Hello,

We run furnished holiday houses and a small shop, and we'd like a brass-bound wooden chest with a lifting lid and a drop front, in the old campaign style. It stands at the foot of a bed and holds linen, papers and valuables. We expect to take 200 a year. To sell it we need to pay no more than 450 euros each.

It stands on a bench 800 mm long and 320 mm deep, and may be 420 mm high when shut, everything included. Empty, it should weigh no more than 15 kg. It carries 12 kg of contents.

Papers lie flat at the bottom: A4, in a stack 60 mm high, taken out from the front without unloading the top. The top needs at least three separate places, the largest 250 x 200 mm clear.

Cleaners move it daily, two people or one, and knock it against door frames. Each handle should take an upward pull of 350 N. The front must not fall open while the shut chest is carried. With the lid up, the front should stay closed until someone pulls it.

The lid should lift with no more than 25 N at its front edge, and there should be something obvious to lift it by. From 60 mm open upwards it must stay where it is left, because children use these rooms. There is 120 mm free behind the chest. The open front should lie level as a small table. People lean on it, so 40 N at its edge must neither damage it nor tip the empty chest.

The houses are heated in winter and damp in autumn, and lid and front must work all year. It need not lock.

Kind regards

---

**What sets the size**

The papers fix the depth. A4 is 210 mm across; a 20 mm front and an 18 mm back make 248, so 265 mm outside leaves 17 mm to spare. I take a body 670 mm long and 310 mm high under a 50 mm lid. Filling the whole room allowed, height included, would add about 30 % of board area. The wood here is about 18 litres, or 11 kg at 0.6 kg a litre, with a little over 2 kg of metal on it. Thirty per cent more wood would pass the 15 kg limit.

A shelf divides the inside. Below it the room is 108 mm high for papers. Above it two dividers make three compartments, the left one widest at 328 mm between the boards.

**A front that the lid holds shut**

A short flap over the lower room, under a fixed upper front, is simpler to build. But it needs its own latch, strong enough for a chest that is carried and knocked. I run the flap up to the lid instead. Its top rail carries a lip that stands 6 mm above the lid's seat, like the ends and back, and the lid's rim goes down outside it. Shutting the lid then secures the front.

With the lid up, two pairs of 6 mm magnets in the dividers and top rail hold the flap against its rebates. Pulling it free should take about 12 N, to be tested.

**Wood that moves**

Quarter-sawn mahogany moves about 0.7 % across the grain over a year, and hardly at all along it. That decides most of the woodwork.

The ends have upright grain, so the lid's seat stays at one height while the depth changes by 265 x 0.007 = 1.9 mm. Bottom, shelf and dividers are laid so that they swell with the ends. The lid's end strips run front to back and do not follow, so the rim clears the lip by 2 mm at front and back, against 1 mm at the ends. A 30 degree bevel inside the rim guides the lip home.

A solid back would move nearly 2 mm in height against the upright ends, and a solid lid top 1.7 mm inside its rim. Framed panels would cure both, but the price speaks against two more frames on faces that are plain anyway. Both are veneered plywood, 18 and 15 mm. Plywood is poor at holding screws in its edge, so the lid's hinges sit on a solid mahogany rail lapped to the back panel.

The flap is what people look at, and it gets a proper frame with a floating panel. One solid board 266 mm high would change by 1.9 mm and lift the lid off its seat, since the flap's shoulder lies only 0.5 mm below those of the ends. In the frame only the rails' widths count, about 80 mm. With the front rail below it that makes 130 mm, or 0.9 mm a year, which is just under 0.5 mm each way. The panel has 4 mm of play in height, taken up by rubber pads.

**Holding lid and flap**

A chain would stop the lid but let it drop on fingers. I use a slotted brass bar each side that slides on a 6 mm stud between nylon washers, pressed by a spring under a lock nut. The spring is set from 15 to 12 mm and gives 72 N. With friction at 0.25 on two faces of two bars, the drag is 72 N. The arm about the hinge is 48 mm with the lid shut, which gives 3.5 N m, and it grows to 62 mm by about 30 degrees. The lid weighs about 3 kg and asks 4 N m when level, so it holds from about 10 degrees up.

The slots end at 100 degrees, with the weight well behind the hinge. The lid then reaches 96 mm behind the back. At 110 degrees it would need 140 mm, more than there is.

The flap cannot hang straight down, because its hinge is 53 mm above the bench and the flap is 266 mm long. It stops level on a second pair of the same stays, under the shelf. Their arm is only 8 mm when shut, so they barely resist the first pull, and 39 mm when open. I size the flap for 50 N at its edge: (50 x 266 + 1,700) / 39 = about 385 N. Even if one bar takes it all, the 21 mm² beside its slot sees 18 MPa. Two 6 x 40 dowels join each corner of the frame.

**Handles and knocks**

Each end has a bail between two oval plates. A fixed grip would stick out further all the time; the bail hangs flat within 19 mm of the wood. Lifted, heels on the bail meet the plates and stop it level, with 35 mm of finger room at the middle. I take 400 N. Half of that at 30 mm is 6 N m. A root 10 mm deep and 7.6 mm wide would see 80 MPa from it. Twist adds to this, and I estimate 107 MPa at the worst place against a yield of about 120. So the bail is a fifth thicker both ways, 12 by 9.2 mm at the root. That gives 46 MPa there, and 107 / 1.2³ = 62 MPa at the worst place.

Eight cast guards 3 mm thick cover the corners, and the lower four are the feet. Twelve folded clips protect the edges between them. A hasp plate on the lid carries a swinging tongue, which is the tab to lift by. There is no staple on the flap.

**Making 200 a year**

The wood is planed and routed, so inside corners keep a cutter's radius and the housings have round ends where they stop. Guards, handle parts, hasp parts, stay brackets and guides are investment cast in brass: 200 chests would not pay for die-casting tools. Holes are drilled afterwards. Bars and clips are laser-cut from sheet, and the clips are folded. Four equal stays make 800 bars, 800 brackets and 800 guides a year. Hinges, screws, studs, nuts, washers, rivets, magnets and dowels are bought.

**Getting a driver to every screw**

1. Screw the stay guides to the ends and lock the studs in, while the boards lie flat.
2. Glue bottom, shelf, rails and dividers between the ends. Leave the back panel out.
3. Put the flap's stays on their studs, hang the flap, and screw on its brackets through the open back. Then glue in the back panel.
4. Fit guards, clips and handles.
5. Hang the finished lid, fit its stays and set the four nuts.

**Check against the brief**

- Size: met, 708 x 282 x 367 mm over handles, hasp, hinges and feet, against 800 x 320 x 420.
- Empty mass: about 13 kg by volume, to be weighed.
- Contents: laid out for 100 N on the bottom and 50 N on the shelf, to be load-tested. All 12 kg may end up on the shelf, so it must be tested with 118 N too.
- Papers: met. The level flap forms a sill 23 mm above the front rail, which leaves 67 mm under the shelf for a 60 mm stack.
- Top: met, three places, the largest 286 x 225 mm clear of the stay's stud, where 250 x 200 is asked.
- Handles, 350 N: sized for 400 N, which takes the bail to about half its yield. To be tested.
- Front shut while carried: the lip overlaps by 6 mm, but only 2 mm of that is between upright faces; the rest is lead-in. To be tested with knocks.
- Front shut with the lid up: magnets, to be tested.
- Lid force, 25 N: missed. Weight takes 15 N and the brake 13 N or more, so it needs 28 to 30 N. Slackening the nuts one turn brings about 25 N, but the lid then holds only from over 30 degrees. I keep the brake, for the children's fingers. A balance spring at the lid's hinges must give 1.5 N m over the first 60 degrees, with the lid's nuts half a turn slacker, which takes 12 N off the drag: 30 - (1.5 + 12 x 0.062) / 0.268 = about 22 N, to be measured. It adds cost, and the lid then has to be pressed shut, or it does not secure the front for carrying. The spring's wire and coils, and its seats on case and lid, still have to be worked out. The model does not have it, and must have it before release.
- Lid stays from 60 mm: 10 degrees is 46 mm at the front edge, so it holds if friction is 0.25. At 0.2 the limit rises past 20 degrees until the nuts are tightened. With the balance spring and the slacker nuts even 0.2 is enough: at 60 mm open the arm is 58 mm, and 48 N x 58 mm = 2.8 N m, against 4 - 1.5 = 2.5. To be tested.
- Room behind: met, the lid needs 96 mm of the 120. A hasp's tongue thrown back over the edge of the fully open lid would reach over 130 mm and touch a wall there. Two heels on the tongue therefore stop it square to the lid's front, where it reaches about 90 mm.
- Leaning on the front, 40 N: the slots stop it level. The flap is sized for 50 N, and I estimate that the empty chest tips at about 57 N. To be tested. A loaded chest lets people lean much harder, and 3 mm screws in the flap's brackets would then come close to their strength. All eight bracket screws are therefore 4 mm thick, so that the four stays remain equal, and the flap's must be tested at the push that tips the full chest.
- Seasons: the clearances cover the calculated movement, but the 0.5 mm over the flap's shoulder, and over its lip, leaves almost nothing for errors in making. That shoulder must be cut lower and the lid's rebate over the lip deeper before release, and the chest tested over a year.
- Lifting tab: met, the tongue's end is 30 mm wide and hangs 33 mm below the lid's rim. Knocks: to be tested.
- Price: not costed, so the 450 euros are still open. Quotes for wood, castings and labour, with the balance spring included, have to settle it before release. The plywood panels, the four equal stays and castings without die tools serve it.

design.py (build123d, millimetres) builds the pieces and their assembly, and ends with product, the parts list, where each made piece names the folder of its shop programs. Its other words: bodies: what moves as one, the first standing still; joins: how the copies of a body hold; joints: a tree, each at 0 in the pose drawn; holds_by: the pair that keeps a setting, or hand, or load; stops: copies that meet at the end of a range; loops: pins that close a linkage; springs: their two ends; order: each copy with the way it comes from, and how far; show: about six seconds of the product at work; set: formed after fitting; along: threaded on before the wire is fixed; carries: the load of its use; yearly: how many are made in a year; spec: the ratings, loads, sizes and flows of such a product. Part 1 of 2:

FILE: design.py
"""Brass-bound mahogany chest with a drop front."""
from itertools import groupby
from math import asin, atan2, degrees, dist, hypot, pi, radians, sin, sqrt, tan

from build123d import *


# Wooden pieces lie with x along the wall, y inward from its outer face and z up from its lower edge.
# Case
L, D, H = 670, 265, 310  # to the shoulder that the lid lands on
T = 20  # walls, flap frame and lid rim
LAP = 12  # left standing outside each corner rebate and the lip
LIP = 6
BREAK = 1  # chamfer on the outer edges
GAP = 1  # round the flap
FIT = 0.2
ROOM = 0.5  # where two pieces must not bear
CORNER_R = 5  # inside corners keep a radius for the router cutter
BOARD = 12  # dividers; bottom and shelf are the same
HOUSING = 6
BOTTOM_Z, SHELF_Z = 26, 146  # their middles
SHELF_STOP = 36  # the shelf's housing stops short of the front
BACK_T, BACK_H, BACK_LAP = 18, 268, 12  # veneered plywood, lapped under a solid hinge rail
DIVIDER_X, DIVIDER_TOP = (19, 202), 313
DIVIDER_IN = 4
MAGNET_D, MAGNET_T, MAGNET_Z = 6, 3, 292  # the flap's catches, let in flush, unlike poles facing
DOWEL_D, DOWEL_L, DOWEL_HOLE = 6, 25, 6.1
HOUSED = BOARD + FIT
WALL_L, INSIDE_L = L - 2 * LAP, L - 2 * T
FLOOR_L = INSIDE_L + 2 * (HOUSING - ROOM)
FLOOR_BACK = D - BACK_T + HOUSING - ROOM
BACK_RAIL_Z = BACK_H - BACK_LAP
DIVIDER_Z = SHELF_Z + BOARD / 2 - DIVIDER_IN
DIVIDER_W = D - 2 * T - ROOM + DIVIDER_IN
DOWEL_DEPTH = DOWEL_L / 2 + ROOM

# The recesses take the stock loose-pin brass butt hinge, 50 x 40
HINGE_L, HINGE_W, LEAF_T, LEAF_Z, KNUCKLE_R, PIN_D = 50, 20, 2, 2.5, 3.5, 3
HINGE_OUT = 2.5  # pin outside the wall
HINGE_HOLES = (-17, 0, 17)
LID_HINGES, FLAP_HINGES = (-254, 0, 254), (-247, 0, 247)
LID_PIN_Z, FLAP_PIN_Z = H + LIP, 50
RECESS = HINGE_L + 2 * ROOM
HINGE_NOTCH = 63  # in the lid's skirt

# Flap
FIELD_L, FIELD_H, FIELD_Z = 566, 186, 185  # the moulding's outer line, and its middle
MOULD, QUIRK, OVOLO, LEDGE = 11, 2, 4, 3
GROOVE_Y, GROOVE_W, GROOVE_IN = 10, 6, 10
PANEL_T, PANEL_PLAY, PANEL_TONGUE = 9, 4, 12
SPACER, SPACER_X = (20, 5, 2.5), 180  # rubber pads that centre the floating panel
FLAP_DOWELS = (6, 21)  # from the moulding, on either side of a bracket screw
FLAP_DOWEL_L = 40  # the open flap hangs on these
FLAP_DOWEL_DEPTH = FLAP_DOWEL_L / 2 + ROOM
FLAP_LAP = LAP - ROOM  # stiles and bottom rail clear the ends' rebates, and the top rail shuts on both
FLAP_OPEN = 90  # level, where the slots of its stays end
FLAP_L, FLAP_INNER_L = WALL_L - 2 * GAP, INSIDE_L - 2 * GAP
RAIL_H = FLAP_PIN_Z - GAP / 2
STILE_W = (FLAP_L - FIELD_L) / 2
TOP_RAIL_W = H + LIP - FIELD_Z - FIELD_H / 2
BOTTOM_RAIL_W = FIELD_Z - FIELD_H / 2 - RAIL_H - GAP
PANEL_L = FIELD_L - 2 * (MOULD - GROOVE_IN + ROOM)
PANEL_H = FIELD_H - 2 * (MOULD - GROOVE_IN) - PANEL_PLAY

# Lid
LID_H, END_SKIRT = 50, LAP - GAP
LONG_SKIRT = LAP - 2 * GAP  # the front lip moves 0.9 each way with the seasons: quarter-sawn boards, worked at 10 % moisture
LEAD_H, LEAD_ANGLE = 3, 30  # a bevel inside the skirt draws the flap home
LEAD_W = LEAD_H * tan(radians(LEAD_ANGLE))
LID_GAP = 0.5  # at the hinges, so that the lid lands on its front corners
LID_LEAF_Z = LIP - LID_GAP  # the pin above the lid's lower edge
LID_REBATE = LIP + ROOM
TOP_T, TOP_TONGUE = 15, 12  # veneered plywood; the tongue is gauged from its face, which so lies flush with the rim
MITRE_IN, MITRE_Z = 15, (14, 28)  # dowels across the mitres
LID_OPEN = 80
LID_STOP = 100  # where the slots end

# Screws: round head DIN 96 on the fittings, countersunk in hinges and brackets
ROUND_D, ROUND_HEAD_D, ROUND_HEAD_H, ROUND_PILOT, ROUND_CLEAR = 3.5, 7, 2.4, 2.5, 3.8
SHORT, LONG = 12, 20
FLAT_D, FLAT_HEAD_D, FLAT_PILOT, FLAT_CLEAR = 3, 6, 2.1, 3.2
HINGE_SCREW, SCREW_SLOT = 16, 0.8
FLAP_SCREW = 20  # in the flap's stay brackets
STAY_SCREW_D, STAY_SCREW_HEAD_D, STAY_SCREW_PILOT, STAY_SCREW_CLEAR = 4, 8, 2.8, 4.3  # in all four stay brackets

# Guards and clips
CAST_T, CAST_R = 3, 0.5
GUARD_L, GUARD_H, GUARD_R, GUARD_SCREW = 40, 28, 12, (19, 12.5)
CLIP_W, CLIP_H, CLIP_T, CLIP_R, CLIP_SCREW = 40, 29, 1, 8, 14.5
CLIP_UNDER = 18
CLIP_X = 105

HANDLE_X, HANDLE_Z = 51, 182
OVAL = (16.5, 23.5)
HANDLE_HOLES = [(x, y) for x in (-5.2, 5.2) for y in (-13.5, 13.5)]
LUG_W, LUG_H, LUG_TIP, LUG_OUT, LUG_R = 12, 16, 9, 17.5, 3
BAIL_OUT, BAIL_DROP, BAIL_END_R, BAIL_MID_R = 11, 30, 4.6, 6
EYE_R, EYE_W, HEEL = 6.3, 9.6, (5, 8)
BAIL_LAND = BAIL_DROP + BAIL_MID_R - ROOM  # a small flat where the gate is cut off
PIVOT_D, PIVOT_L, PIVOT_HOLE = 7, 7, 7.5
BAIL_X = HANDLE_X - LUG_W / 2 - ROOM - EYE_W / 2

# Stays: slotted bars that slide through a brake
STAY_X, STAY_W, STAY_T, SLOT_W, SLOT_FROM = 301, 17, 2, 6.3, 37
STAY_PLATE_T = 4  # brackets and guides
BRACKET_L, BRACKET_HOLE, BRACKET_EAR, BRACKET_DROP = 40, 14, 16, 13.5
BRACKET_W = 17
BRACKET_IN = 9.5  # from the ear's outer face to the screws, whose heads must pass the bar
BRACKET_Y = 75  # from the middle of the chest, lid shut
RIVET_D, RIVET_HEAD, RIVET_HOLE = 4, (3.5, 2.4), 4.2
RIVET_TAIL = 5  # upset into the closing head
SHOULDER_D, SHOULDER_PLAY = 5, 0.3  # the pivot rivet's shoulder keeps the bar free
GUIDE_Y, GUIDE_Z, GUIDE_L, GUIDE_W, GUIDE_HOLE = 15, 289, 40, 16, 12
FLAP_GUIDE_Z = 110  # the flap has a pair of the same stays, under the shelf
POST_D = 12
STUD_D, STUD_PITCH, STUD_L, STUD_END, STUD_THREAD = 6, 1, 30, 7.5, 18  # DIN 939; the slot runs on its plain shank
WASHER_D, WASHER_BORE, WASHER_T = 12, 6.4, 1.6  # M6: nylon on both faces of the bar, steel under the spring
NUT_FLATS, NUT_HEX, NUT_COLLAR, NUT_H = 10, 5.2, 9.4, 7  # ISO 10511 M6; a spanner sets the brake with it
SPRING_WIRE, SPRING_D, SPRING_COILS, SPRING_FREE = 1.5, 10, 3, 15
SPRING_L = 12  # as set it presses with 72 N; each turn of the nut adds 24 N, up to 140 N
SHOULDER_L = STAY_T + SHOULDER_PLAY
EAR_OUT = STAY_T / 2 + SHOULDER_PLAY + CAST_T  # from the middle of the bar to the far face of its bracket's ear
POST_H = L / 2 - T - STAY_X - STAY_T / 2 - WASHER_T
FLAP_BRACKET_Z = FIELD_Z - FIELD_H / 2 - BOTTOM_RAIL_W / 2  # on the middle of the bottom rail

# Hasp; the flap carries no staple for it, so it does not lock
HASP_Z, HASP_L, HASP_W, HASP_HOLE = 34, 86, 22, 34
HASP_LOBE, HASP_LOBE_DROP = (26, 17), 7
HASP_OUT, HASP_KNUCKLE = 7.5, 28
HASP_BORE = 4.3
TONGUE_T, TONGUE_TOP, TONGUE_W, TONGUE_L, TONGUE_WAIST, TONGUE_R = 3, 54, 30, 67, (12, 33), 8
TONGUE_SLOT, TONGUE_SLOT_Y = (17, 6), 53

BOTH = (-1, 1)
ALL = (-L, L)
BASE = (Align.CENTER, Align.CENTER, Align.MIN)


def outside(x, z):
    """A place on a wall's outer face, its z out of the wood."""
    return Pos(x, 0, z) * Rot(X=90)


def inside(x, z):
    return Pos(x, T, z) * Rot(X=-90)


def about(middle, width):
    return middle - width / 2, middle + width / 2


def block(x=ALL, y=ALL, z=ALL, mode=Mode.ADD):
    with Locations(tuple(sum(span) / 2 for span in (x, y, z))):
        Box(*(abs(b - a) for a, b in (x, y, z)), mode=mode)


def rout(x=ALL, y=ALL, z=ALL):
    block(x, y, z, Mode.SUBTRACT)


def drill(places, d, depth):
    with Locations(*places):
        Hole(d / 2, depth)


def bevel(y, z, wide=BREAK, high=BREAK):
    """The section that bevels an edge along x, for a sketch on Plane.YZ."""
    return Face(Wire.make_polygon([(y + wide, z), (y, z + high), (y - wide, z), (y, z - high)]))


def end_rebates(length, lap=LAP):
    for s in BOTH:
        rout(x=(s * length / 2, s * L), y=(lap, T))


def trim_screws(length, top=None):
    """x, z and fitting thickness of the screws of a wall's guards and clips, measured down if it has a top."""
    screws = [(s * (length / 2 - GUARD_SCREW[0]), GUARD_SCREW[1], CAST_T) for s in BOTH]
    screws += [(x, CLIP_SCREW, CLIP_T) for x in clip_places(length)]
    return [(x, top - z if top else z, t) for x, z, t in screws]


def clip_places(length):
    return (-CLIP_X, CLIP_X) if length == L else (0,)


def trim_pilots(length, top=None):
    for x, z, t in trim_screws(length, top):
        drill([outside(x, z)], ROUND_PILOT, SHORT - t)


def hinge_recesses(hinges, floor, way):
    """Recesses in the upper (way 1) or lower (way -1) edge, with their pilots."""
    for x in hinges:
        rout(x=about(x, RECESS), z=(floor, way * L))
    drill([Pos(x + dx, T / 2, floor) for x in hinges for dx in HINGE_HOLES], FLAT_PILOT, HINGE_SCREW - LEAF_T)


def outer_edges(part):
    return part.faces().sort_by(Axis.Y)[0].edges()


HANDLE_SCREWS = [(s * HANDLE_X + x, HANDLE_Z + z) for s in BOTH for x, z in HANDLE_HOLES]


def make_end(front):
    """front: the way along x in which the chest's front lies."""
    with BuildPart() as end:
        block(about(0, D), (0, T), (0, H + LIP))
        chamfer(outer_edges(end).sort_by(Axis.Z)[:3], BREAK)
        with BuildSketch(Plane.XZ):
            with Locations([(s * D / 2, 0) for s in BOTH]):
                RegularPolygon(BREAK, 4)
        extrude(amount=-T, mode=Mode.SUBTRACT)
        rout(y=(0, LAP), z=(H, L))
        end_rebates(D - 2 * LAP)
        rout(y=(T - HOUSING, T), z=about(BOTTOM_Z, HOUSED))
        with BuildSketch(Plane.XZ.offset(-T)):
            SlotCenterPoint((-front * D / 2, SHELF_Z), (front * (D / 2 - SHELF_STOP), SHELF_Z), HOUSED)
        extrude(amount=HOUSING, mode=Mode.SUBTRACT)
        trim_pilots(D)
        drill([outside(*at) for at in HANDLE_SCREWS], ROUND_PILOT, LONG - CAST_T)
        drill([inside(-front * y, z) for y, z in GUIDE_SCREWS], ROUND_PILOT, LONG - STAY_PLATE_T)
    return end.part


def make_left_end():
    return make_end(1)


def make_right_end():
    return make_end(-1)


def make_back_panel():
    with BuildPart() as back:
        block(about(0, WALL_L), (0, BACK_T), (0, BACK_H))
        chamfer(outer_edges(back).sort_by(Axis.Z)[0], BREAK)
        end_rebates(INSIDE_L)
        rout(y=(LAP, T), z=(BACK_RAIL_Z, L))
        for z in (BOTTOM_Z, SHELF_Z):
            rout(y=(BACK_T - HOUSING, T), z=about(z, HOUSED))
        for x in DIVIDER_X:
            rout(about(-x, HOUSED), (T - DIVIDER_IN, T), (SHELF_Z, L))
        trim_pilots(L)
    return back.part


def make_back_rail():
    """Its shoulder leaves a full-width pad under each hinge."""
    shoulder, top = H - BACK_RAIL_Z, H + LIP - BACK_RAIL_Z
    with BuildPart() as rail:
        block(about(0, WALL_L), (0, T), (0, top))
        with BuildSketch(Plane.XZ) as waste:
            with Locations((0, shoulder + T / 2)):
                Rectangle(L, T)
                with Locations([(x, 0) for x in LID_HINGES]):
                    Rectangle(RECESS, T, mode=Mode.SUBTRACT)
            fillet(waste.vertices(), CORNER_R)
        extrude(amount=-LAP, mode=Mode.SUBTRACT)
        rout(y=(0, LAP), z=(0, BACK_LAP))
        end_rebates(INSIDE_L)
        for x in DIVIDER_X:
            rout(about(-x, HOUSED), (T - DIVIDER_IN, T))
        hinge_recesses(LID_HINGES, top - LEAF_Z, 1)
    return rail.part


def make_front_rail():
    with BuildPart() as rail:
        block(about(0, WALL_L), (0, T), (0, RAIL_H))
        chamfer(outer_edges(rail).sort_by(Axis.Z)[0], BREAK)
        end_rebates(INSIDE_L)
        rout(y=(T - HOUSING, T), z=about(BOTTOM_Z, HOUSED))
        hinge_recesses(FLAP_HINGES, FLAP_PIN_Z - LEAF_Z, 1)
        trim_pilots(L)
    return rail.part


def make_bottom():
    """Bottom, shelf and dividers are joined boards whose grain lets them swell with the ends."""
    with BuildPart() as bottom:
        block(about(0, FLOOR_L), (T - HOUSING + ROOM, FLOOR_BACK), about(0, BOARD))
    return bottom.part


def make_shelf():
    with BuildPart() as shelf:
        block(about(0, FLOOR_L), (T + ROOM, FLOOR_BACK), about(0, BOARD))
        with BuildSketch():
            with Locations([(s * (INSIDE_L / 2 - ROOM + T), SHELF_STOP + CORNER_R - T) for s in BOTH]):
                RectangleRounded(2 * T, 2 * T, CORNER_R)
        extrude(amount=BOARD, both=True, mode=Mode.SUBTRACT)
        for x in DIVIDER_X:
            rout(x=about(x, HOUSED), z=(BOARD / 2 - DIVIDER_IN, BOARD))
    return shelf.part


def make_divider():
    with BuildPart() as divider:
        block(about(0, BOARD), (0, DIVIDER_W), (0, DIVIDER_TOP - DIVIDER_Z))
        drill([outside(0, MAGNET_Z - DIVIDER_Z)], DOWEL_HOLE, MAGNET_T)
    return divider.part


def frame_strip(length, width, field):
    """A member of the flap frame: z = 0 is the outer line of its moulding, which is mitred to the field's side."""
    with BuildPart() as strip:
        with BuildSketch(Plane.XZ) as outline:
            Rectangle(length, width, align=(Align.CENTER, Align.MIN))
            Trapezoid(field, MOULD, 45, align=(Align.CENTER, Align.MIN), rotation=180)
            fillet([v for v in outline.vertices() if dist((abs(v.X), v.Y), (field / 2, 0)) < FIT], CORNER_R)
        extrude(amount=-T)
        with BuildSketch(Plane.YZ):
            Polygon((0, 0), (0, -MOULD), (QUIRK + OVOLO, -MOULD), (QUIRK + OVOLO, LEDGE + OVOLO - MOULD),
                    (QUIRK, LEDGE + OVOLO - MOULD), (QUIRK, 0), align=None)
            with Locations((QUIRK + OVOLO, LEDGE + OVOLO - MOULD)):
                Circle(OVOLO, mode=Mode.SUBTRACT)
        extrude(amount=L, both=True, mode=Mode.SUBTRACT)
        rout(y=(GROOVE_Y, GROOVE_Y + GROOVE_W), z=(-MOULD, GROOVE_IN - MOULD))
    return strip.part


RAIL_DOWELS = [Pos(s * (FIELD_L / 2 + x), T / 2, 0) * Rot(X=180) for s in BOTH for x in FLAP_DOWELS]
STILE_DOWELS = [Pos(s * FIELD_H / 2, T / 2, z) * Rot(Y=s * 90) for s in BOTH for z in FLAP_DOWELS]
FLAP_MAGNETS = [inside(x, MAGNET_Z - FIELD_Z - FIELD_H / 2) for x in DIVIDER_X]
FLAP_BRACKET_SCREWS = [(s * (STAY_X + EAR_OUT - BRACKET_IN), BOTTOM_RAIL_W / 2 + t * BRACKET_HOLE) for s in BOTH for t in BOTH]


def make_top_rail():
    """Its shoulder lies a little under those of the ends, so that the lid doesn't rest on the flap."""
    with BuildPart() as rail:
        add(frame_strip(FLAP_L, TOP_RAIL_W, FIELD_L))
        rout(y=(0, LAP), z=(TOP_RAIL_W - LIP - ROOM, L))
        end_rebates(FLAP_INNER_L)
        with BuildSketch(Plane.YZ):
            add(bevel(LAP, TOP_RAIL_W))
        extrude(amount=L, both=True, mode=Mode.SUBTRACT)
        drill(RAIL_DOWELS, DOWEL_HOLE, FLAP_DOWEL_DEPTH)
        drill(FLAP_MAGNETS, DOWEL_HOLE, MAGNET_T)
    return rail.part


def make_bottom_rail():
    with BuildPart() as rail:
        add(frame_strip(FLAP_L, BOTTOM_RAIL_W, FIELD_L))
        end_rebates(FLAP_INNER_L, FLAP_LAP)
        drill(RAIL_DOWELS, DOWEL_HOLE, FLAP_DOWEL_DEPTH)
        hinge_recesses(FLAP_HINGES, BOTTOM_RAIL_W - LEAF_T, 1)
        drill([inside(*at) for at in FLAP_BRACKET_SCREWS], STAY_SCREW_PILOT, FLAP_SCREW - STAY_PLATE_T)
    return rail.part


def make_stile():
    with BuildPart() as stile:
        add(frame_strip(FIELD_H, STILE_W, FIELD_H))
        rout(y=(FLAP_LAP, T), z=((FLAP_INNER_L - FIELD_L) / 2, L))
        drill(STILE_DOWELS, DOWEL_HOLE, FLAP_DOWEL_DEPTH)
    return stile.part


def make_flap_panel():
    with BuildPart() as panel:
        block(about(0, PANEL_L), (0, GROOVE_W - FIT), about(0, PANEL_H))
        block(about(0, PANEL_L - 2 * PANEL_TONGUE), (0, PANEL_T), about(0, PANEL_H - 2 * PANEL_TONGUE))
    return panel.part


def mitre_dowels(length, s):
    return [Plane((s * (length / 2 - MITRE_IN), MITRE_IN, z), z_dir=(s, 1, 0)).location for z in MITRE_Z]


def lid_strip(length, skirt):
    """A side of the lid's rim: mitred, rebated below for the lip and above for the top."""
    with BuildPart() as strip:
        with BuildSketch() as plan:
            Trapezoid(length, T, 45, align=(Align.CENTER, Align.MIN))
            with Locations([(s * length / 2, 0) for s in BOTH]):
                RegularPolygon(BREAK, 4, mode=Mode.SUBTRACT)
        extrude(amount=LID_H)
        rout(y=(skirt, T), z=(0, LID_REBATE))
        rout(y=(T - HOUSING, T), z=(LID_H - TOP_TONGUE, LID_H))
        with BuildSketch(Plane.YZ):
            add([bevel(0, LID_H), bevel(skirt, 0, LEAD_W, LEAD_H)])
            add(bevel(T - HOUSING, LID_H))  # a quirk hides the joint round the top
        extrude(amount=L, both=True, mode=Mode.SUBTRACT)
        drill([at for s in BOTH for at in mitre_dowels(length, s)], DOWEL_HOLE, DOWEL_DEPTH)
        trim_pilots(length, LID_H)
    return strip.part


def make_lid_end():
    return lid_strip(D, END_SKIRT)


def make_lid_front():
    with BuildPart() as strip:
        add(lid_strip(L, LONG_SKIRT))
        drill([outside(s * HASP_HOLE, HASP_Z) for s in BOTH], ROUND_PILOT, SHORT - CAST_T)
    return strip.part


def make_lid_back():
    with BuildPart() as strip:
        add(lid_strip(L, LONG_SKIRT))
        for x in LID_HINGES:
            rout(x=about(x, HINGE_NOTCH), z=(0, LID_REBATE))
        hinge_recesses(LID_HINGES, LID_LEAF_Z + LEAF_Z, -1)
    return strip.part


BRACKET_SCREWS = [(s * (STAY_X - EAR_OUT + BRACKET_IN), BRACKET_Y + t * BRACKET_HOLE) for s in BOTH for t in BOTH]
TOP_L, TOP_W = (size - 2 * (T - HOUSING) - FIT for size in (L, D))
CEILING = [size - 2 * (T + ROOM) for size in (L, D)]


def make_lid_top():
    with BuildPart() as top:
        Box(*CEILING, TOP_T, align=BASE)
        block(about(0, TOP_L), about(0, TOP_W), (TOP_T - TOP_TONGUE, TOP_T))
        drill(BRACKET_SCREWS, STAY_SCREW_PILOT, HINGE_SCREW - STAY_PLATE_T)
    return top.part


GUARD_HOLES = [outside(*GUARD_SCREW), Pos(0, *GUARD_SCREW) * Rot(Y=-90)]


def make_corner_guard(drilled=True):
    """Origin at the wood's corner. The third wing is the chest's foot."""
    with BuildPart() as guard:
        block((-CAST_T, GUARD_L), (-CAST_T, GUARD_L), (-CAST_T, GUARD_H))
        rout((0, L), (0, L), (0, L))
        fillet([e for e in guard.edges() if e.distance_to((0, 0, 0)) < FIT], BREAK)
        tips = [e for e in guard.edges() if abs(e.length - CAST_T) < FIT]
        fillet([e for e in tips if e.center().Z > GUARD_H - FIT or min(e.center().X, e.center().Y) > GUARD_L - FIT], GUARD_R)
        rims = [e for axis in (Axis.X, Axis.Y) for e in guard.faces().sort_by(axis)[0].edges()]
        fillet([e for e in rims if max(e.center().X, e.center().Y) > 0 and e.center().Z > 0], BREAK)
        if drilled:
            drill(GUARD_HOLES, ROUND_CLEAR, T / 2)
    return guard.part


def make_edge_clip():
    """Origin on the wood's edge, z out of the wall."""
    with BuildPart() as clip:
        block(about(0, CLIP_W), (-CLIP_T, CLIP_H), (-CLIP_UNDER, CLIP_T))
        fillet(clip.edges().filter_by(Axis.X).group_by(Axis.Y)[0].sort_by(Axis.Z)[-1], 2 * CLIP_T)
        rout(y=(0, L), z=(-L, 0))
        fillet([e for e in clip.edges() if e.distance_to((0, 0, 0)) < FIT], CLIP_T)
        fillet([e for e in clip.edges() if abs(e.length - CLIP_T) < FIT], CLIP_R)
        drill([(0, CLIP_SCREW)], ROUND_CLEAR, T)
    return clip.part

def roots(plate):
    """The edges where a lug rises from its cast plate."""
    return plate.faces().filter_by(Plane.XY).sort_by(Axis.Z)[1].inner_wires()[0].edges()


SOCKET = Pos(-LUG_W / 2, 0, BAIL_OUT) * Rot(Y=-90)


def make_handle_plate(drilled=True):
    with BuildPart() as plate:
        with BuildSketch():
            Ellipse(*OVAL)
        extrude(amount=CAST_T)
        fillet(plate.edges().group_by(Axis.Z)[-1], BREAK)
        with BuildSketch(Plane.XY.offset(CAST_T)):
            Rectangle(LUG_W, LUG_H)
        with BuildSketch(Plane.XY.offset(LUG_OUT)):
            with Locations(((LUG_TIP - LUG_W) / 2, 0)):
                Rectangle(LUG_TIP, LUG_TIP)
        loft(ruled=True)
        fillet(roots(plate), CAST_R)
        fillet(plate.edges().group_by(Axis.Z)[-1], LUG_R)
        if drilled:
            drill(HANDLE_HOLES, ROUND_CLEAR, T)
            drill([SOCKET], PIVOT_HOLE, PIVOT_L)
    return plate.part

def make_bail():
    """Hangs toward -y from its pivots on the x axis. Lifted level, its heels bear on the plates."""
    with BuildPart() as bail:
        with BuildLine(mode=Mode.PRIVATE) as bow:
            EllipticalCenterArc((0, 0), BAIL_X, BAIL_DROP, start_angle=180, arc_size=180)
        for t in (i / 12 for i in range(13)):
            with BuildSketch(Plane(bow.line @ t, x_dir=(0, 0, 1), z_dir=bow.line % t)):
                Ellipse(BAIL_MID_R, BAIL_END_R + (BAIL_MID_R - FIT - BAIL_END_R) * sin(pi * t) ** 2)
        loft()
        rout(y=(-L, -BAIL_LAND))
        with BuildSketch(*[Plane.YZ.offset(s * BAIL_X) for s in BOTH]):
            Circle(EYE_R)
            Polygon((0, 0), (EYE_R, 0), *[(BAIL_OUT - CAST_T, z) for z in HEEL], (0, EYE_R), align=None)
        extrude(amount=EYE_W / 2, both=True)
        with Locations([Pos(s * BAIL_X) * Rot(Y=s * 90) for s in BOTH]):
            Cylinder(PIVOT_D / 2, EYE_W / 2 + PIVOT_L, align=BASE)
    return bail.part


def turned(y, z, angle):
    """Turns about a line along x."""
    return Pos(0, y, z) * Rot(X=angle) * Pos(0, -y, -z)


CASE = Pos(Z=CAST_T)
LID_PIN = (D / 2 + HINGE_OUT, LID_PIN_Z)


def lid_at(angle):
    return CASE * turned(*LID_PIN, -angle) * Pos(Z=H + LID_GAP)


# Lid and flap stop where the stud meets the end of the slot
FLAP_PIN = (-D / 2 - HINGE_OUT, FLAP_PIN_Z)
LID_PIVOT = (lid_at(LID_STOP) * Pos(0, BRACKET_Y, LID_H - TOP_T - BRACKET_DROP)).position
FLAP_PIVOT = (turned(*FLAP_PIN, FLAP_OPEN) * Pos(0, T - D / 2 + BRACKET_DROP, FLAP_BRACKET_Z)).position
STAY_REACH = (LID_PIVOT - (CASE * Pos(0, GUIDE_Y, GUIDE_Z)).position).length
SLOT_TO = round(STAY_REACH - (SLOT_W - STUD_D) / 2, 1)
FLAP_GUIDE_Y = round(FLAP_PIVOT.Y + sqrt(STAY_REACH ** 2 - (FLAP_GUIDE_Z - FLAP_PIVOT.Z) ** 2), 1)
GUIDES = [(GUIDE_Y, GUIDE_Z, 0), (FLAP_GUIDE_Y, FLAP_GUIDE_Z, 90)]  # the flap's guides lie level, along the pull of their bars
GUIDE_SCREWS = [(GUIDE_Y, GUIDE_Z + s * GUIDE_HOLE) for s in BOTH] + [(FLAP_GUIDE_Y + s * GUIDE_HOLE, FLAP_GUIDE_Z) for s in BOTH]


def make_stay_bar():
    with BuildPart() as bar:
        with BuildSketch():
            with Locations(((SLOT_TO + STAY_T) / 2, 0)):
                SlotCenterToCenter(SLOT_TO + STAY_T, STAY_W)
            with Locations(((SLOT_FROM + SLOT_TO) / 2, 0)):
                SlotCenterToCenter(SLOT_TO - SLOT_FROM, SLOT_W, mode=Mode.SUBTRACT)
            Circle((SHOULDER_D + SHOULDER_PLAY) / 2, mode=Mode.SUBTRACT)
        extrude(amount=STAY_T / 2, both=True)
    return bar.part


EAR_HOLE = Pos(Z=BRACKET_DROP) * Rot(Y=-90)
BRACKET_HOLES = [Pos(BRACKET_IN, s * BRACKET_HOLE, STAY_PLATE_T) for s in BOTH]


def make_stay_bracket(drilled=True):
    """Origin under the ear's outer face."""
    with BuildPart() as bracket:
        with BuildSketch():
            with Locations((BRACKET_W / 2, 0)):
                SlotOverall(BRACKET_L, BRACKET_W, rotation=90)
        extrude(amount=STAY_PLATE_T)
        block((0, CAST_T), about(0, BRACKET_EAR), (0, BRACKET_DROP + BRACKET_EAR / 2))
        fillet(bracket.edges().filter_by(Axis.X).group_by(Axis.Z)[-1], BRACKET_EAR / 2 - STAY_T)
        fillet([e for e in bracket.edges().filter_by(Plane.XY) if e.center().Z == STAY_PLATE_T and 0 < e.center().X <= CAST_T
                and abs(e.center().Y) <= BRACKET_EAR / 2], CAST_R)
        if drilled:
            drill([EAR_HOLE], RIVET_HOLE, T)
            with Locations(*BRACKET_HOLES):
                CounterSinkHole(STAY_SCREW_CLEAR / 2, STAY_SCREW_HEAD_D / 2, counter_sink_angle=90)
    return bracket.part


def make_stay_guide(drilled=True):
    with BuildPart() as guide:
        with BuildSketch():
            SlotOverall(GUIDE_L, GUIDE_W, rotation=90)
        extrude(amount=STAY_PLATE_T)
        Cylinder(POST_D / 2, POST_H, align=BASE)
        fillet(roots(guide), BREAK)
        if drilled:
            drill([(0, s * GUIDE_HOLE) for s in BOTH], ROUND_CLEAR, STAY_PLATE_T + BREAK)
            drill([(0, 0, POST_H)], STUD_D, POST_H)
    return guide.part


def make_stay_spring():
    return make_ring(SPRING_D, SPRING_D - 2 * SPRING_WIRE, SPRING_L)


def make_hasp_plate(drilled=True):
    with BuildPart() as plate:
        with BuildSketch():
            SlotOverall(HASP_L, HASP_W)
            with Locations((0, -HASP_LOBE_DROP)):
                Ellipse(*HASP_LOBE)
        extrude(amount=CAST_T)
        Box(HASP_KNUCKLE, 2 * KNUCKLE_R, HASP_OUT, align=BASE)
        fillet(roots(plate), CAST_R)
        with Locations(Pos(Z=HASP_OUT) * Rot(Y=90)):
            Cylinder(KNUCKLE_R, HASP_KNUCKLE)
        if drilled:
            drill([(s * HASP_HOLE, 0) for s in BOTH], ROUND_CLEAR, T)
            drill([Pos(Z=HASP_OUT) * Rot(Y=90)], HASP_BORE, HASP_L)
    return plate.part


def make_hasp_tongue(drilled=True):
    """Hangs toward -y from its pin on the x axis. Lifted square to the lid's front, its heels bear on the plate."""
    half = [(TONGUE_TOP / 2, 0), (TONGUE_TOP / 2, -TONGUE_WAIST[0]), (TONGUE_W / 2, -TONGUE_WAIST[1]), (TONGUE_W / 2, -TONGUE_L)]
    with BuildPart() as tongue:
        with BuildSketch(Plane.XY.offset(-KNUCKLE_R)) as outline:
            Polygon(*[(-x, y) for x, y in half], *half[::-1], align=None)
            rows = outline.vertices().group_by(Axis.Y)
            fillet(rows[1] + rows[2], TONGUE_R)
            fillet(outline.vertices().group_by(Axis.Y)[0], TONGUE_T)
            with Locations((0, -TONGUE_SLOT_Y)):
                SlotOverall(*TONGUE_SLOT, rotation=90, mode=Mode.SUBTRACT)
        extrude(amount=TONGUE_T)
        Cylinder(KNUCKLE_R, TONGUE_TOP, rotation=(0, 90, 0))
        rout(about(0, HASP_KNUCKLE + 2 * ROOM), about(0, 2 * (KNUCKLE_R + GAP)))
        for s in BOTH:
            block((s * (HASP_KNUCKLE / 2 + GAP), s * TONGUE_TOP / 2), (0, HASP_OUT - CAST_T), (0, TONGUE_T))
        if drilled:
            drill([Rot(Y=90)], RIVET_HOLE, HASP_L)
    return tongue.part


# Bought parts
def make_leaf(knuckles):
    """A hinge leaf under the pin's axis; knuckles: which of the five are its own."""
    pitch = HINGE_L / 5
    with BuildPart() as leaf:
        block(about(0, HINGE_L), (0, HINGE_W), (-LEAF_Z, LEAF_T - LEAF_Z))
        Cylinder(KNUCKLE_R, HINGE_L, rotation=(0, 90, 0))
        with Locations([((k - 2) * pitch, 0) for k in range(5) if k not in knuckles]):
            Box(pitch + FIT, 2 * (KNUCKLE_R + FIT), T, mode=Mode.SUBTRACT)
        drill([Rot(Y=90)], PIN_D + FIT / 2, HINGE_L)
        with Locations([(x, HINGE_OUT + T / 2, LEAF_T - LEAF_Z) for x in HINGE_HOLES]):
            CounterSinkHole(FLAT_CLEAR / 2, FLAT_HEAD_D / 2, counter_sink_angle=90)
    return leaf.part


def make_screw(d, length, head):
    """A pointed wood screw; head: the section of its head, from the axis to the rim."""
    with BuildPart() as screw:
        with BuildSketch(Plane.XZ):
            Polygon((0, 0), (0, -length), (0.1, -length), (d / 2, 1.2 * d - length), (d / 2, 0), align=None)
            add(head)
        revolve()
    return screw.part


def make_round_screw(length):
    with BuildSketch() as head:
        Ellipse(ROUND_HEAD_D / 2, ROUND_HEAD_H)
        Rectangle(T, T, align=Align.MIN, mode=Mode.INTERSECT)
    with BuildPart() as screw:
        add(make_screw(ROUND_D, length, head.sketch))
        rout(x=about(0, SCREW_SLOT), z=(ROUND_HEAD_H / 2, L))
    return screw.part


def make_flat_screw(length, d=FLAT_D, head_d=FLAT_HEAD_D):
    with BuildSketch() as head:
        Polygon((0, 0), (0, -head_d / 2), (head_d / 2, 0), align=None)
    with BuildPart() as screw:
        add(make_screw(d, length, head.sketch))
        rout(x=about(0, SCREW_SLOT), z=(-SCREW_SLOT, L))
    return screw.part


def make_pin(d, length, lead=0.3):
    with BuildPart() as pin:
        Cylinder(d / 2, length, align=BASE)
        chamfer(pin.edges().filter_by(GeomType.CIRCLE), lead)
    return pin.part


def make_rivet(grip, shoulder=0):
    """As set, from z = 0 down; a shoulder lies under its lower head."""
    with BuildPart() as rivet:
        with BuildSketch(Plane.XZ):
            Ellipse(*RIVET_HEAD)
            Rectangle(T, T, align=Align.MIN, mode=Mode.INTERSECT)
            Rectangle(RIVET_D / 2, grip / 2, align=(Align.MIN, Align.MAX))
        revolve()
        mirror(about=Plane.XY.offset(-grip / 2))
        if shoulder:
            with Locations((0, 0, -grip)):
                Cylinder(SHOULDER_D / 2, shoulder, align=BASE)
    return rivet.part


def make_stay_stud():
    """Its short thread lies below z = 0, in the post."""
    with BuildPart() as stud:
        with Locations((0, 0, -STUD_END)):
            add(make_pin(STUD_D, STUD_END + STUD_L, STUD_PITCH / 2))
    return stud.part


def make_nut():
    with BuildPart() as nut:
        with BuildSketch():
            RegularPolygon(NUT_FLATS / 2, 6, major_radius=False)
        extrude(amount=NUT_HEX)
        Cylinder(NUT_COLLAR / 2, NUT_H, align=BASE)
        Hole(STUD_D / 2)
    return nut.part


def make_spacer():
    with BuildPart() as spacer:
        Box(*SPACER, align=BASE)
    return spacer.part


def make_ring(d, bore, length):
    with BuildPart() as ring:
        Cylinder(d / 2, length, align=BASE)
        Hole(bore / 2)
    return ring.part


# Places
WALLS = [(Rot(Z=90 * k) * Pos(Y=-(L + D - length) / 2), length) for k, length in enumerate((L, D, L, D))]
FRONT, RIGHT, BACK, LEFT = (wall for wall, _ in WALLS)
LID = lid_at(LID_OPEN)
FLIP = Rot(Y=180)
ALONG_X = Rot(Y=90)

FIELD = CASE * FRONT * Pos(Z=FIELD_Z)
top_rail, bottom_rail = (FIELD * Rot(Y=a) * Pos(Z=FIELD_H / 2) for a in (0, 180))
stiles = [FIELD * Rot(Y=s * 90) * Pos(Z=FIELD_L / 2) for s in BOTH]
dividers = [CASE * FRONT * Pos(x, T + ROOM, DIVIDER_Z) for x in DIVIDER_X]
magnets = [at * outside(0, MAGNET_Z - DIVIDER_Z) for at in dividers] + [top_rail * at for at in FLAP_MAGNETS]
spacers = [rail * Pos(s * SPACER_X, GROOVE_Y + GROOVE_W / 2, GROOVE_IN - MOULD) * FLIP for rail in (bottom_rail, top_rail) for s in BOTH]
flap_dowels = [rail * at for rail in (bottom_rail, top_rail) for at in RAIL_DOWELS]
dowels = [LID * wall * at for wall, length in WALLS for at in mitre_dowels(length, -1)]

flap_hinges = [CASE * FRONT * Pos(x, -HINGE_OUT, FLAP_PIN_Z) for x in FLAP_HINGES]
fixed_leaves = flap_hinges + [CASE * BACK * Pos(x, -HINGE_OUT, LID_PIN_Z) for x in LID_HINGES]
moving_leaves = [at * FLIP for at in flap_hinges] + [LID * BACK * Pos(x, -HINGE_OUT, LID_LEAF_Z) * FLIP for x in LID_HINGES]
hinge_pins = [at * Pos(X=-HINGE_L / 2) * ALONG_X for at in fixed_leaves]
hinge_screws = [at * Pos(x, HINGE_OUT + T / 2, LEAF_T - LEAF_Z) for at in fixed_leaves + moving_leaves for x in HINGE_HOLES]

guards = [CASE * wall * Pos(X=-length / 2) for wall, length in WALLS]
guards += [LID * wall * Pos(length / 2, 0, LID_H) * FLIP for wall, length in WALLS]
clips = [CASE * wall * outside(x, 0) for wall, length in WALLS for x in clip_places(length)]
clips += [LID * wall * outside(x, LID_H) * Rot(Z=180) for wall, length in WALLS for x in clip_places(length)]
hasp = LID * FRONT * outside(0, HASP_Z)
short_screws = [body * wall * outside(x, z) * Pos(Z=t) for body, top in ((CASE, None), (LID, LID_H))
                for wall, length in WALLS for x, z, t in trim_screws(length, top)]
short_screws += [hasp * Pos(s * HASP_HOLE, 0, CAST_T) for s in BOTH]

handles = [CASE * wall * outside(0, HANDLE_Z) for wall in (LEFT, RIGHT)]
handle_plates = [at * Rot(Z=a) * Pos(X=HANDLE_X) for at in handles for a in (0, 180)]
bails = [at * Pos(Z=BAIL_OUT) for at in handles]
guides = [CASE * wall * inside(s * y, z) * Rot(Z=a) for y, z, a in GUIDES for s, wall in zip(BOTH, (LEFT, RIGHT))]
long_screws = [at * Pos(x, y, CAST_T) for at in handle_plates for x, y in HANDLE_HOLES]
long_screws += [at * Pos(0, s * GUIDE_HOLE, STAY_PLATE_T) for at in guides for s in BOTH]

brackets = [LID * Pos(s * (STAY_X - EAR_OUT), BRACKET_Y, LID_H - TOP_T) * Rot(X=180) * Rot(Z=90 - s * 90) for s in BOTH]
brackets += [CASE * FRONT * inside(s * (STAY_X + EAR_OUT), FLAP_BRACKET_Z) * Rot(Z=90 + s * 90) for s in BOTH]
bracket_screws, flap_screws = ([at * hole for at in pair for hole in BRACKET_HOLES] for pair in (brackets[:2], brackets[2:]))
rivets = [at * EAR_HOLE for at in brackets]
studs = [at * Pos(Z=POST_H) for at in guides]
pivots = [(at * Pos(EAR_OUT, 0, BRACKET_DROP)).position for at in brackets]
brakes = [(at * Pos(Z=WASHER_T + STAY_T / 2)).position for at in studs]
bars = [Plane(pivot, x_dir=brake - pivot, z_dir=(1, 0, 0)).location for pivot, brake in zip(pivots, brakes)]
friction_washers = studs + [at * Pos(Z=WASHER_T + STAY_T) for at in studs]
washers = [at * Pos(Z=2 * WASHER_T + STAY_T) for at in studs]
springs = [at * Pos(Z=WASHER_T) for at in washers]
nuts = [at * Pos(Z=SPRING_L) for at in springs]


def touch(reach, drop, clear):
    """The angle at which a face that passes `clear` under a pin meets an edge `reach` along and `drop` below it."""
    return degrees(atan2(drop, reach) - asin(clear / hypot(reach, drop)))


HASP_REST = touch(HASP_LOBE_DROP + HASP_LOBE[1], HASP_OUT - CAST_T, KNUCKLE_R)
HASP_SWING = 90 + HASP_REST  # thrown back further, the tongue would touch a wall behind the open lid
LID_SHUT = -LID_OPEN - degrees(LID_GAP / (D + HINGE_OUT))
tongue = hasp * Pos(Z=HASP_OUT) * Rot(X=HASP_REST)
hasp_pin = tongue * Pos(X=TONGUE_TOP / 2) * ALONG_X


def put(piece, places):
    return [at * piece for at in places]


if __name__ == "__main__":
    assembly = Compound(children=[
        CASE * BACK * make_back_panel(),  # Back panel-1
        CASE * BACK * Pos(Z=BACK_RAIL_Z) * make_back_rail(),  # Back rail-1
        CASE * FRONT * make_front_rail(),  # Front rail-1
        CASE * LEFT * make_left_end(),  # Left end-1
        CASE * RIGHT * make_right_end(),  # Right end-1
        CASE * FRONT * Pos(Z=BOTTOM_Z) * make_bottom(),  # Bottom-1
        CASE * FRONT * Pos(Z=SHELF_Z) * make_shelf(),  # Shelf-1
        *put(make_divider(), dividers),  # Divider
        top_rail * make_top_rail(),  # Top rail-1
        bottom_rail * make_bottom_rail(),  # Bottom rail-1
        *put(make_stile(), stiles),  # Stile
        FIELD * Pos(Y=GROOVE_Y + FIT / 2) * make_flap_panel(),  # Flap panel-1
        LID * FRONT * make_lid_front(),  # Lid front-1
        LID * BACK * make_lid_back(),  # Lid back-1
        *put(make_lid_end(), [LID * LEFT, LID * RIGHT]),  # Lid end
        LID * Pos(Z=LID_H - TOP_T) * make_lid_top(),  # Lid top-1
        *put(make_corner_guard(), guards),  # Corner guard
        *put(make_edge_clip(), clips),  # Edge clip
        *put(make_handle_plate(), handle_plates),  # Handle plate
        *put(make_bail(), bails),  # Bail
        *put(make_stay_bar(), bars),  # Stay bar
        *put(make_stay_bracket(), brackets),  # Stay bracket
        *put(make_stay_guide(), guides),  # Stay guide
        *put(make_stay_stud(), studs),  # Stay stud
        *put(make_stay_spring(), springs),  # Stay spring
        hasp * make_hasp_plate(),  # Hasp plate-1
        tongue * make_hasp_tongue(),  # Hasp tongue-1
        hasp_pin * make_rivet(TONGUE_TOP),  # Hasp pin-1
        *put(make_leaf((0, 2, 4)), fixed_leaves),  # Fixed leaf
        *put(make_leaf((1, 3)), moving_leaves),  # Moving leaf
        *put(make_pin(PIN_D, HINGE_L), hinge_pins),  # Hinge pin
        *put(make_flat_screw(HINGE_SCREW), hinge_screws),  # Hinge screw
        *put(make_flat_screw(HINGE_SCREW, STAY_SCREW_D, STAY_SCREW_HEAD_D), bracket_screws),  # Bracket screw
        *put(make_flat_screw(FLAP_SCREW, STAY_SCREW_D, STAY_SCREW_HEAD_D), flap_screws),  # Flap screw
        *put(make_round_screw(SHORT), short_screws),  # Short screw
        *put(make_round_screw(LONG), long_screws),  # Long screw
        *put(make_rivet(CAST_T + SHOULDER_L, SHOULDER_L), rivets),  # Rivet
        *put(make_ring(WASHER_D, WASHER_BORE, WASHER_T), washers),  # Stay washer
        *put(make_ring(WASHER_D, WASHER_BORE, WASHER_T), friction_washers),  # Friction washer
        *put(make_nut(), nuts),  # Stay nut
        *put(make_pin(DOWEL_D, DOWEL_L, BREAK), [at * Pos(Z=-DOWEL_L / 2) for at in dowels]),  # Dowel
        *put(make_pin(DOWEL_D, FLAP_DOWEL_L, BREAK), [at * Pos(Z=-FLAP_DOWEL_L / 2) for at in flap_dowels]),  # Flap dowel
        *put(make_pin(MAGNET_D, MAGNET_T), [at * Pos(Z=-MAGNET_T) for at in magnets]),  # Magnet
        *put(make_spacer(), spacers),  # Panel spacer
    ])


def copies(name, first, last=None):
    return [f"{name}-{n}" for n in range(first, (last or first) + 1)]


def way(place, x=0, y=0, z=1):
    return list(((place * Pos(x, y, z)).position - place.position).normalized())


def step(name, direction, travel=40):
    return {"put": [name], "from": list(direction), "travel": travel}


def fit(name, places, first, last, direction=(0, 0, 1), travel=30):
    """Steps for a run of copies, each coming along its own direction."""
    runs = groupby(range(first, last + 1), lambda n: [round(v, 4) for v in way(places[n - 1], *direction)])
    return [{"put": [f"{name}-{n}" for n in run], "from": toward, "travel": travel} for toward, run in runs]


def made(name, material, finish="brass", **more):
    return {"folder": name.lower().replace(" ", "_"), "material": material, "finish": finish, **more}


def stud_thread(male, top, length):
    return {"male": male, "d": STUD_D, "pitch": STUD_PITCH, "from": [0, 0, top], "to": [0, 0, top - length]}


def round_screw(length):
    # Threaded over two thirds of its length as sold
    return {"bought": f"brass round-head wood screw DIN 96 {ROUND_D} x {length}", "material": "brass", "finish": "brass",
            "threads": [{"male": True, "d": ROUND_D, "pitch": -1.6, "from": [0, 0, 0], "to": [0, 0, -length]}]}


WOOD = "rosewood"
# The pins as sold have a knurled end that keeps them in
HINGE = {"bought": "loose-pin brass butt hinge 50 x 40", "material": "brass", "finish": "brass"}
UP = (0, 0, 1)
SOLID = ["Back rail", "Front rail", "Left end", "Right end", "Bottom", "Shelf", "Divider", "Top rail", "Bottom rail",
         "Stile", "Flap panel", "Lid front", "Lid back", "Lid end"]
RIM = ["Lid front-1", "Lid end-2", "Lid back-1", "Lid end-1"]
CORNERS = [(RIM[k], RIM[k - 1]) for k in range(4)]

FRAME = [("Bottom rail-1", "Stile-2"), ("Bottom rail-1", "Stile-1"), ("Top rail-1", "Stile-1"), ("Top rail-1", "Stile-2")]
GLUED = [(end, board) for end in ("Left end-1", "Right end-1") for board in ("Back panel-1", "Back rail-1", "Front rail-1", "Bottom-1", "Shelf-1")]
GLUED += [("Back panel-1", board) for board in ("Back rail-1", "Bottom-1", "Shelf-1")] + [("Front rail-1", "Bottom-1")]
GLUED += [(divider, board) for divider in copies("Divider", 1, 2) for board in ("Back panel-1", "Back rail-1", "Shelf-1")]
GLUED += FRAME + CORNERS + [("Lid top-1", strip) for strip in RIM]
GLUED += [(f"{dowel}-{2 * k + n}", piece) for dowel, pairs in (("Flap dowel", FRAME), ("Dowel", CORNERS))
          for k, pair in enumerate(pairs) for n in (1, 2) for piece in pair]
GLUED += zip(copies("Magnet", 1, 4), ("Divider-1", "Divider-2", "Top rail-1", "Top rail-1"))
GLUED += zip(copies("Panel spacer", 1, 4), ("Bottom rail-1", "Bottom rail-1", "Top rail-1", "Top rail-1"))
SIDES = list(zip((1, 2), ("left", "right"), BOTH))
STAYS = [(1, "left stay", "lid"), (2, "right stay", "lid"), (3, "left flap stay", "flap"), (4, "right flap stay", "flap")]
OPEN = {"lid": LID_STOP - LID_OPEN, "flap": FLAP_OPEN}

def fit_guides(end, n):
    """Guides and studs go on an end before the glue-up, while a driver still reaches them."""
    steps = [s for k in (n, n + 2) for s in (*fit("Stay guide", guides, k, k), *fit("Long screw", long_screws, 15 + 2 * k, 16 + 2 * k),
                                             *fit("Stay stud", studs, k, k))]
    return {"group": end.lower(), "steps": [{"put": [f"{end}-1"]}, *steps]}


def fit_stay(n, name, out):
    """The bar is riveted to its bracket, and goes over its stud between two friction washers."""
    riveted = [{"put": [f"Stay bracket-{n}"]}, step(f"Stay bar-{n}", way(brackets[n - 1])), *fit("Rivet", rivets, n, n, (0, 0, -1))]
    return [{"group": name, "steps": riveted}, *fit("Friction washer", friction_washers, n, n, travel=40),
            {"put": [f"@{name}"], "path": [[40 * v for v in way(studs[n - 1])], out]},
            *fit("Friction washer", friction_washers, n + 4, n + 4), *fit("Stay washer", washers, n, n),
            *fit("Stay spring", springs, n, n), *fit("Stay nut", nuts, n, n)]


product = {
    "name": "Brass-bound wooden chest with a drop front",
    "yearly": 200,
    "pieces": {
        # Ends, bottom, shelf and dividers are sawn from edge-glued boards, and the plywood is mahogany-veneered
        **{name: made(name, "mahogany", WOOD) for name in SOLID},
        **{name: made(name, "plywood", WOOD) for name in ("Back panel", "Lid top")},
        **{name: made(name, "brass CC754S") for name in ("Corner guard", "Handle plate", "Bail", "Stay bracket", "Hasp plate", "Hasp tongue")},
        **{name: made(name, "brass C260") for name in ("Edge clip", "Stay bar")},
        "Stay guide": made("Stay guide", "brass CC754S", threads=[stud_thread(False, POST_H, POST_H)]),
        "Stay spring": made("Stay spring", "stainless steel 304", "stainless steel"),
        "Stay stud": {"bought": f"stainless stud DIN 939 M{STUD_D} x {STUD_L}", "material": "stainless steel 304", "finish": "stainless steel",
                      "threads": [stud_thread(True, 0, STUD_END), stud_thread(True, STUD_L, STUD_THREAD)]},
        "Fixed leaf": HINGE, "Moving leaf": HINGE, "Hinge pin": HINGE,
        "Hinge screw": {"bought": f"WOOD {FLAT_D}x{HINGE_SCREW}"},
        "Bracket screw": {"bought": f"WOOD {STAY_SCREW_D}x{HINGE_SCREW}"},
        "Flap screw": {"bought": f"WOOD {STAY_SCREW_D}x{FLAP_SCREW}"},
        "Short screw": round_screw(SHORT),
        "Long screw": round_screw(LONG),
        "Rivet": {"bought": f"brass shoulder rivet {RIVET_D} x {CAST_T + RIVET_TAIL}, shoulder {SHOULDER_D} x {SHOULDER_L}",
                  "material": "brass", "finish": "brass", "set": True},
        # Named by its grip as set; it is cut from brass wire a tail longer at each end, and peened
        "Hasp pin": {"bought": f"RIVET {RIVET_D}x{TONGUE_TOP}", "material": "brass", "finish": "brass"},
        "Stay washer": {"bought": f"ISO7089 M{STUD_D}"},
        "Friction washer": {"bought": f"NYLON M{STUD_D}"},
        "Stay nut": {"bought": f"ISO10511 M{STUD_D}"},
        "Dowel": {"bought": f"beech dowel {DOWEL_D} x {DOWEL_L}", "material": "beech", "finish": "beech"},
        "Flap dowel": {"bought": f"beech dowel {DOWEL_D} x {FLAP_DOWEL_L}", "material": "beech", "finish": "beech"},
        "Panel spacer": {"bought": "self-adhesive rubber strip, {} long, {} x {}".format(*SPACER), "material": "rubber", "finish": "black rubber"},
        "Magnet": {"bought": f"MAGNET {MAGNET_D}x{MAGNET_T}"},
    },
    "bodies": {
        "case": ["Back panel-1"],
        "flap": ["Top rail-1", "Bottom rail-1", "Flap panel-1", *copies("Stile", 1, 2), *copies("Flap dowel", 1, 8),
                 *copies("Magnet", 3, 4), *copies("Panel spacer", 1, 4), *copies("Moving leaf", 1, 3), *copies("Hinge screw", 19, 27),
                 *copies("Stay bracket", 3, 4), *copies("Flap screw", 1, 4), *copies("Rivet", 3, 4)],
        "lid": [*RIM, "Lid top-1", "Hasp plate-1", *copies("Dowel", 1, 8), *copies("Corner guard", 5, 8),
                *copies("Edge clip", 7, 12), *copies("Short screw", 15, 30), *copies("Moving leaf", 4, 6),
                *copies("Hinge screw", 28, 36), *copies("Stay bracket", 1, 2), *copies("Bracket screw", 1, 4), *copies("Rivet", 1, 2)],
        "hasp": ["Hasp tongue-1", "Hasp pin-1"],
        **{name: [f"Stay bar-{n}"] for n, name, _ in STAYS},
        **{f"{side} handle": [f"Bail-{n}"] for n, side, _ in SIDES},
    },
    "joins": [[a, b, "glue"] for a, b in GLUED]
    + [[f"Stay stud-{n}", f"Stay guide-{n}", "glue"] for n, _, _ in STAYS]  # thread lock
    + [[f"Rivet-{n}", f"Stay bracket-{n}", "stake"] for n, _, _ in STAYS] + [["Hasp pin-1", "Hasp tongue-1", "stake"]],
    # Each spring lies between its nut and the washers that it presses on the bar
    "springs": [{"copy": f"Stay spring-{n}", "from": ["case", list(at.position)], "to": ["case", list((at * Pos(Z=SPRING_L)).position)]}
                for n, at in enumerate(springs, 1)],
    "joints": [
        # As set, both stays hold the lid from 10 degrees up; below that it sinks gently onto its seat
        {"name": "lid", "type": "hinge", "on": "case", "moves": "lid", "at": list(fixed_leaves[4].position), "axis": [-1, 0, 0],
         "range": [LID_SHUT, OPEN["lid"]], "holds_by": ["Friction washer-5", "Stay bar-1"]},
        # Shut, the magnets hold the flap; open, its stays hold it at any angle
        {"name": "flap", "type": "hinge", "on": "case", "moves": "flap", "at": list(fixed_leaves[1].position), "axis": [1, 0, 0],
         "range": [0, FLAP_OPEN], "holds_by": ["Friction washer-7", "Stay bar-3"]},
        {"name": "hasp", "type": "hinge", "on": "lid", "moves": "hasp", "at": list(tongue.position), "axis": [-1, 0, 0],
         "range": [0, HASP_SWING], "holds_by": "hand"},
        *[{"name": name, "type": "hinge", "on": body, "moves": name, "at": list(pivots[n - 1]), "axis": [1, 0, 0]} for n, name, body in STAYS],
        # A hanging bail can also swing a few degrees inward, onto the screw heads
        *[{"name": f"{side} handle", "type": "hinge", "on": "case", "moves": f"{side} handle", "at": list(bails[n - 1].position),
           "axis": [0, -s, 0], "range": [0, 90], "holds_by": "hand"} for n, side, s in SIDES],
    ],
    "loops": [{"between": [name, "case"], "type": "slot", "at": list(brakes[n - 1]), "axis": [1, 0, 0], "along": way(bars[n - 1], 1, 0, 0)}
              for n, name, _ in STAYS],
    "stops": [
        {"joint": "lid", "at": LID_SHUT, "between": ["Lid front-1", "Left end-1"]},
        *[{"joint": body, "at": OPEN[body], "between": [f"Stay bar-{n}", f"Stay stud-{n}"]} for n, _, body in STAYS],
        *[{"joint": "flap", "at": 0, "between": ["Top rail-1", end]} for end in ("Left end-1", "Right end-1")],
        *[{"joint": "hasp", "at": angle, "between": ["Hasp tongue-1", "Hasp plate-1"]} for angle in (0, HASP_SWING)],
        *[{"joint": f"{side} handle", "at": 90, "between": [f"Bail-{n}", plate]}
          for n, side, _ in SIDES for plate in copies("Handle plate", 2 * n - 1, 2 * n)],
    ],
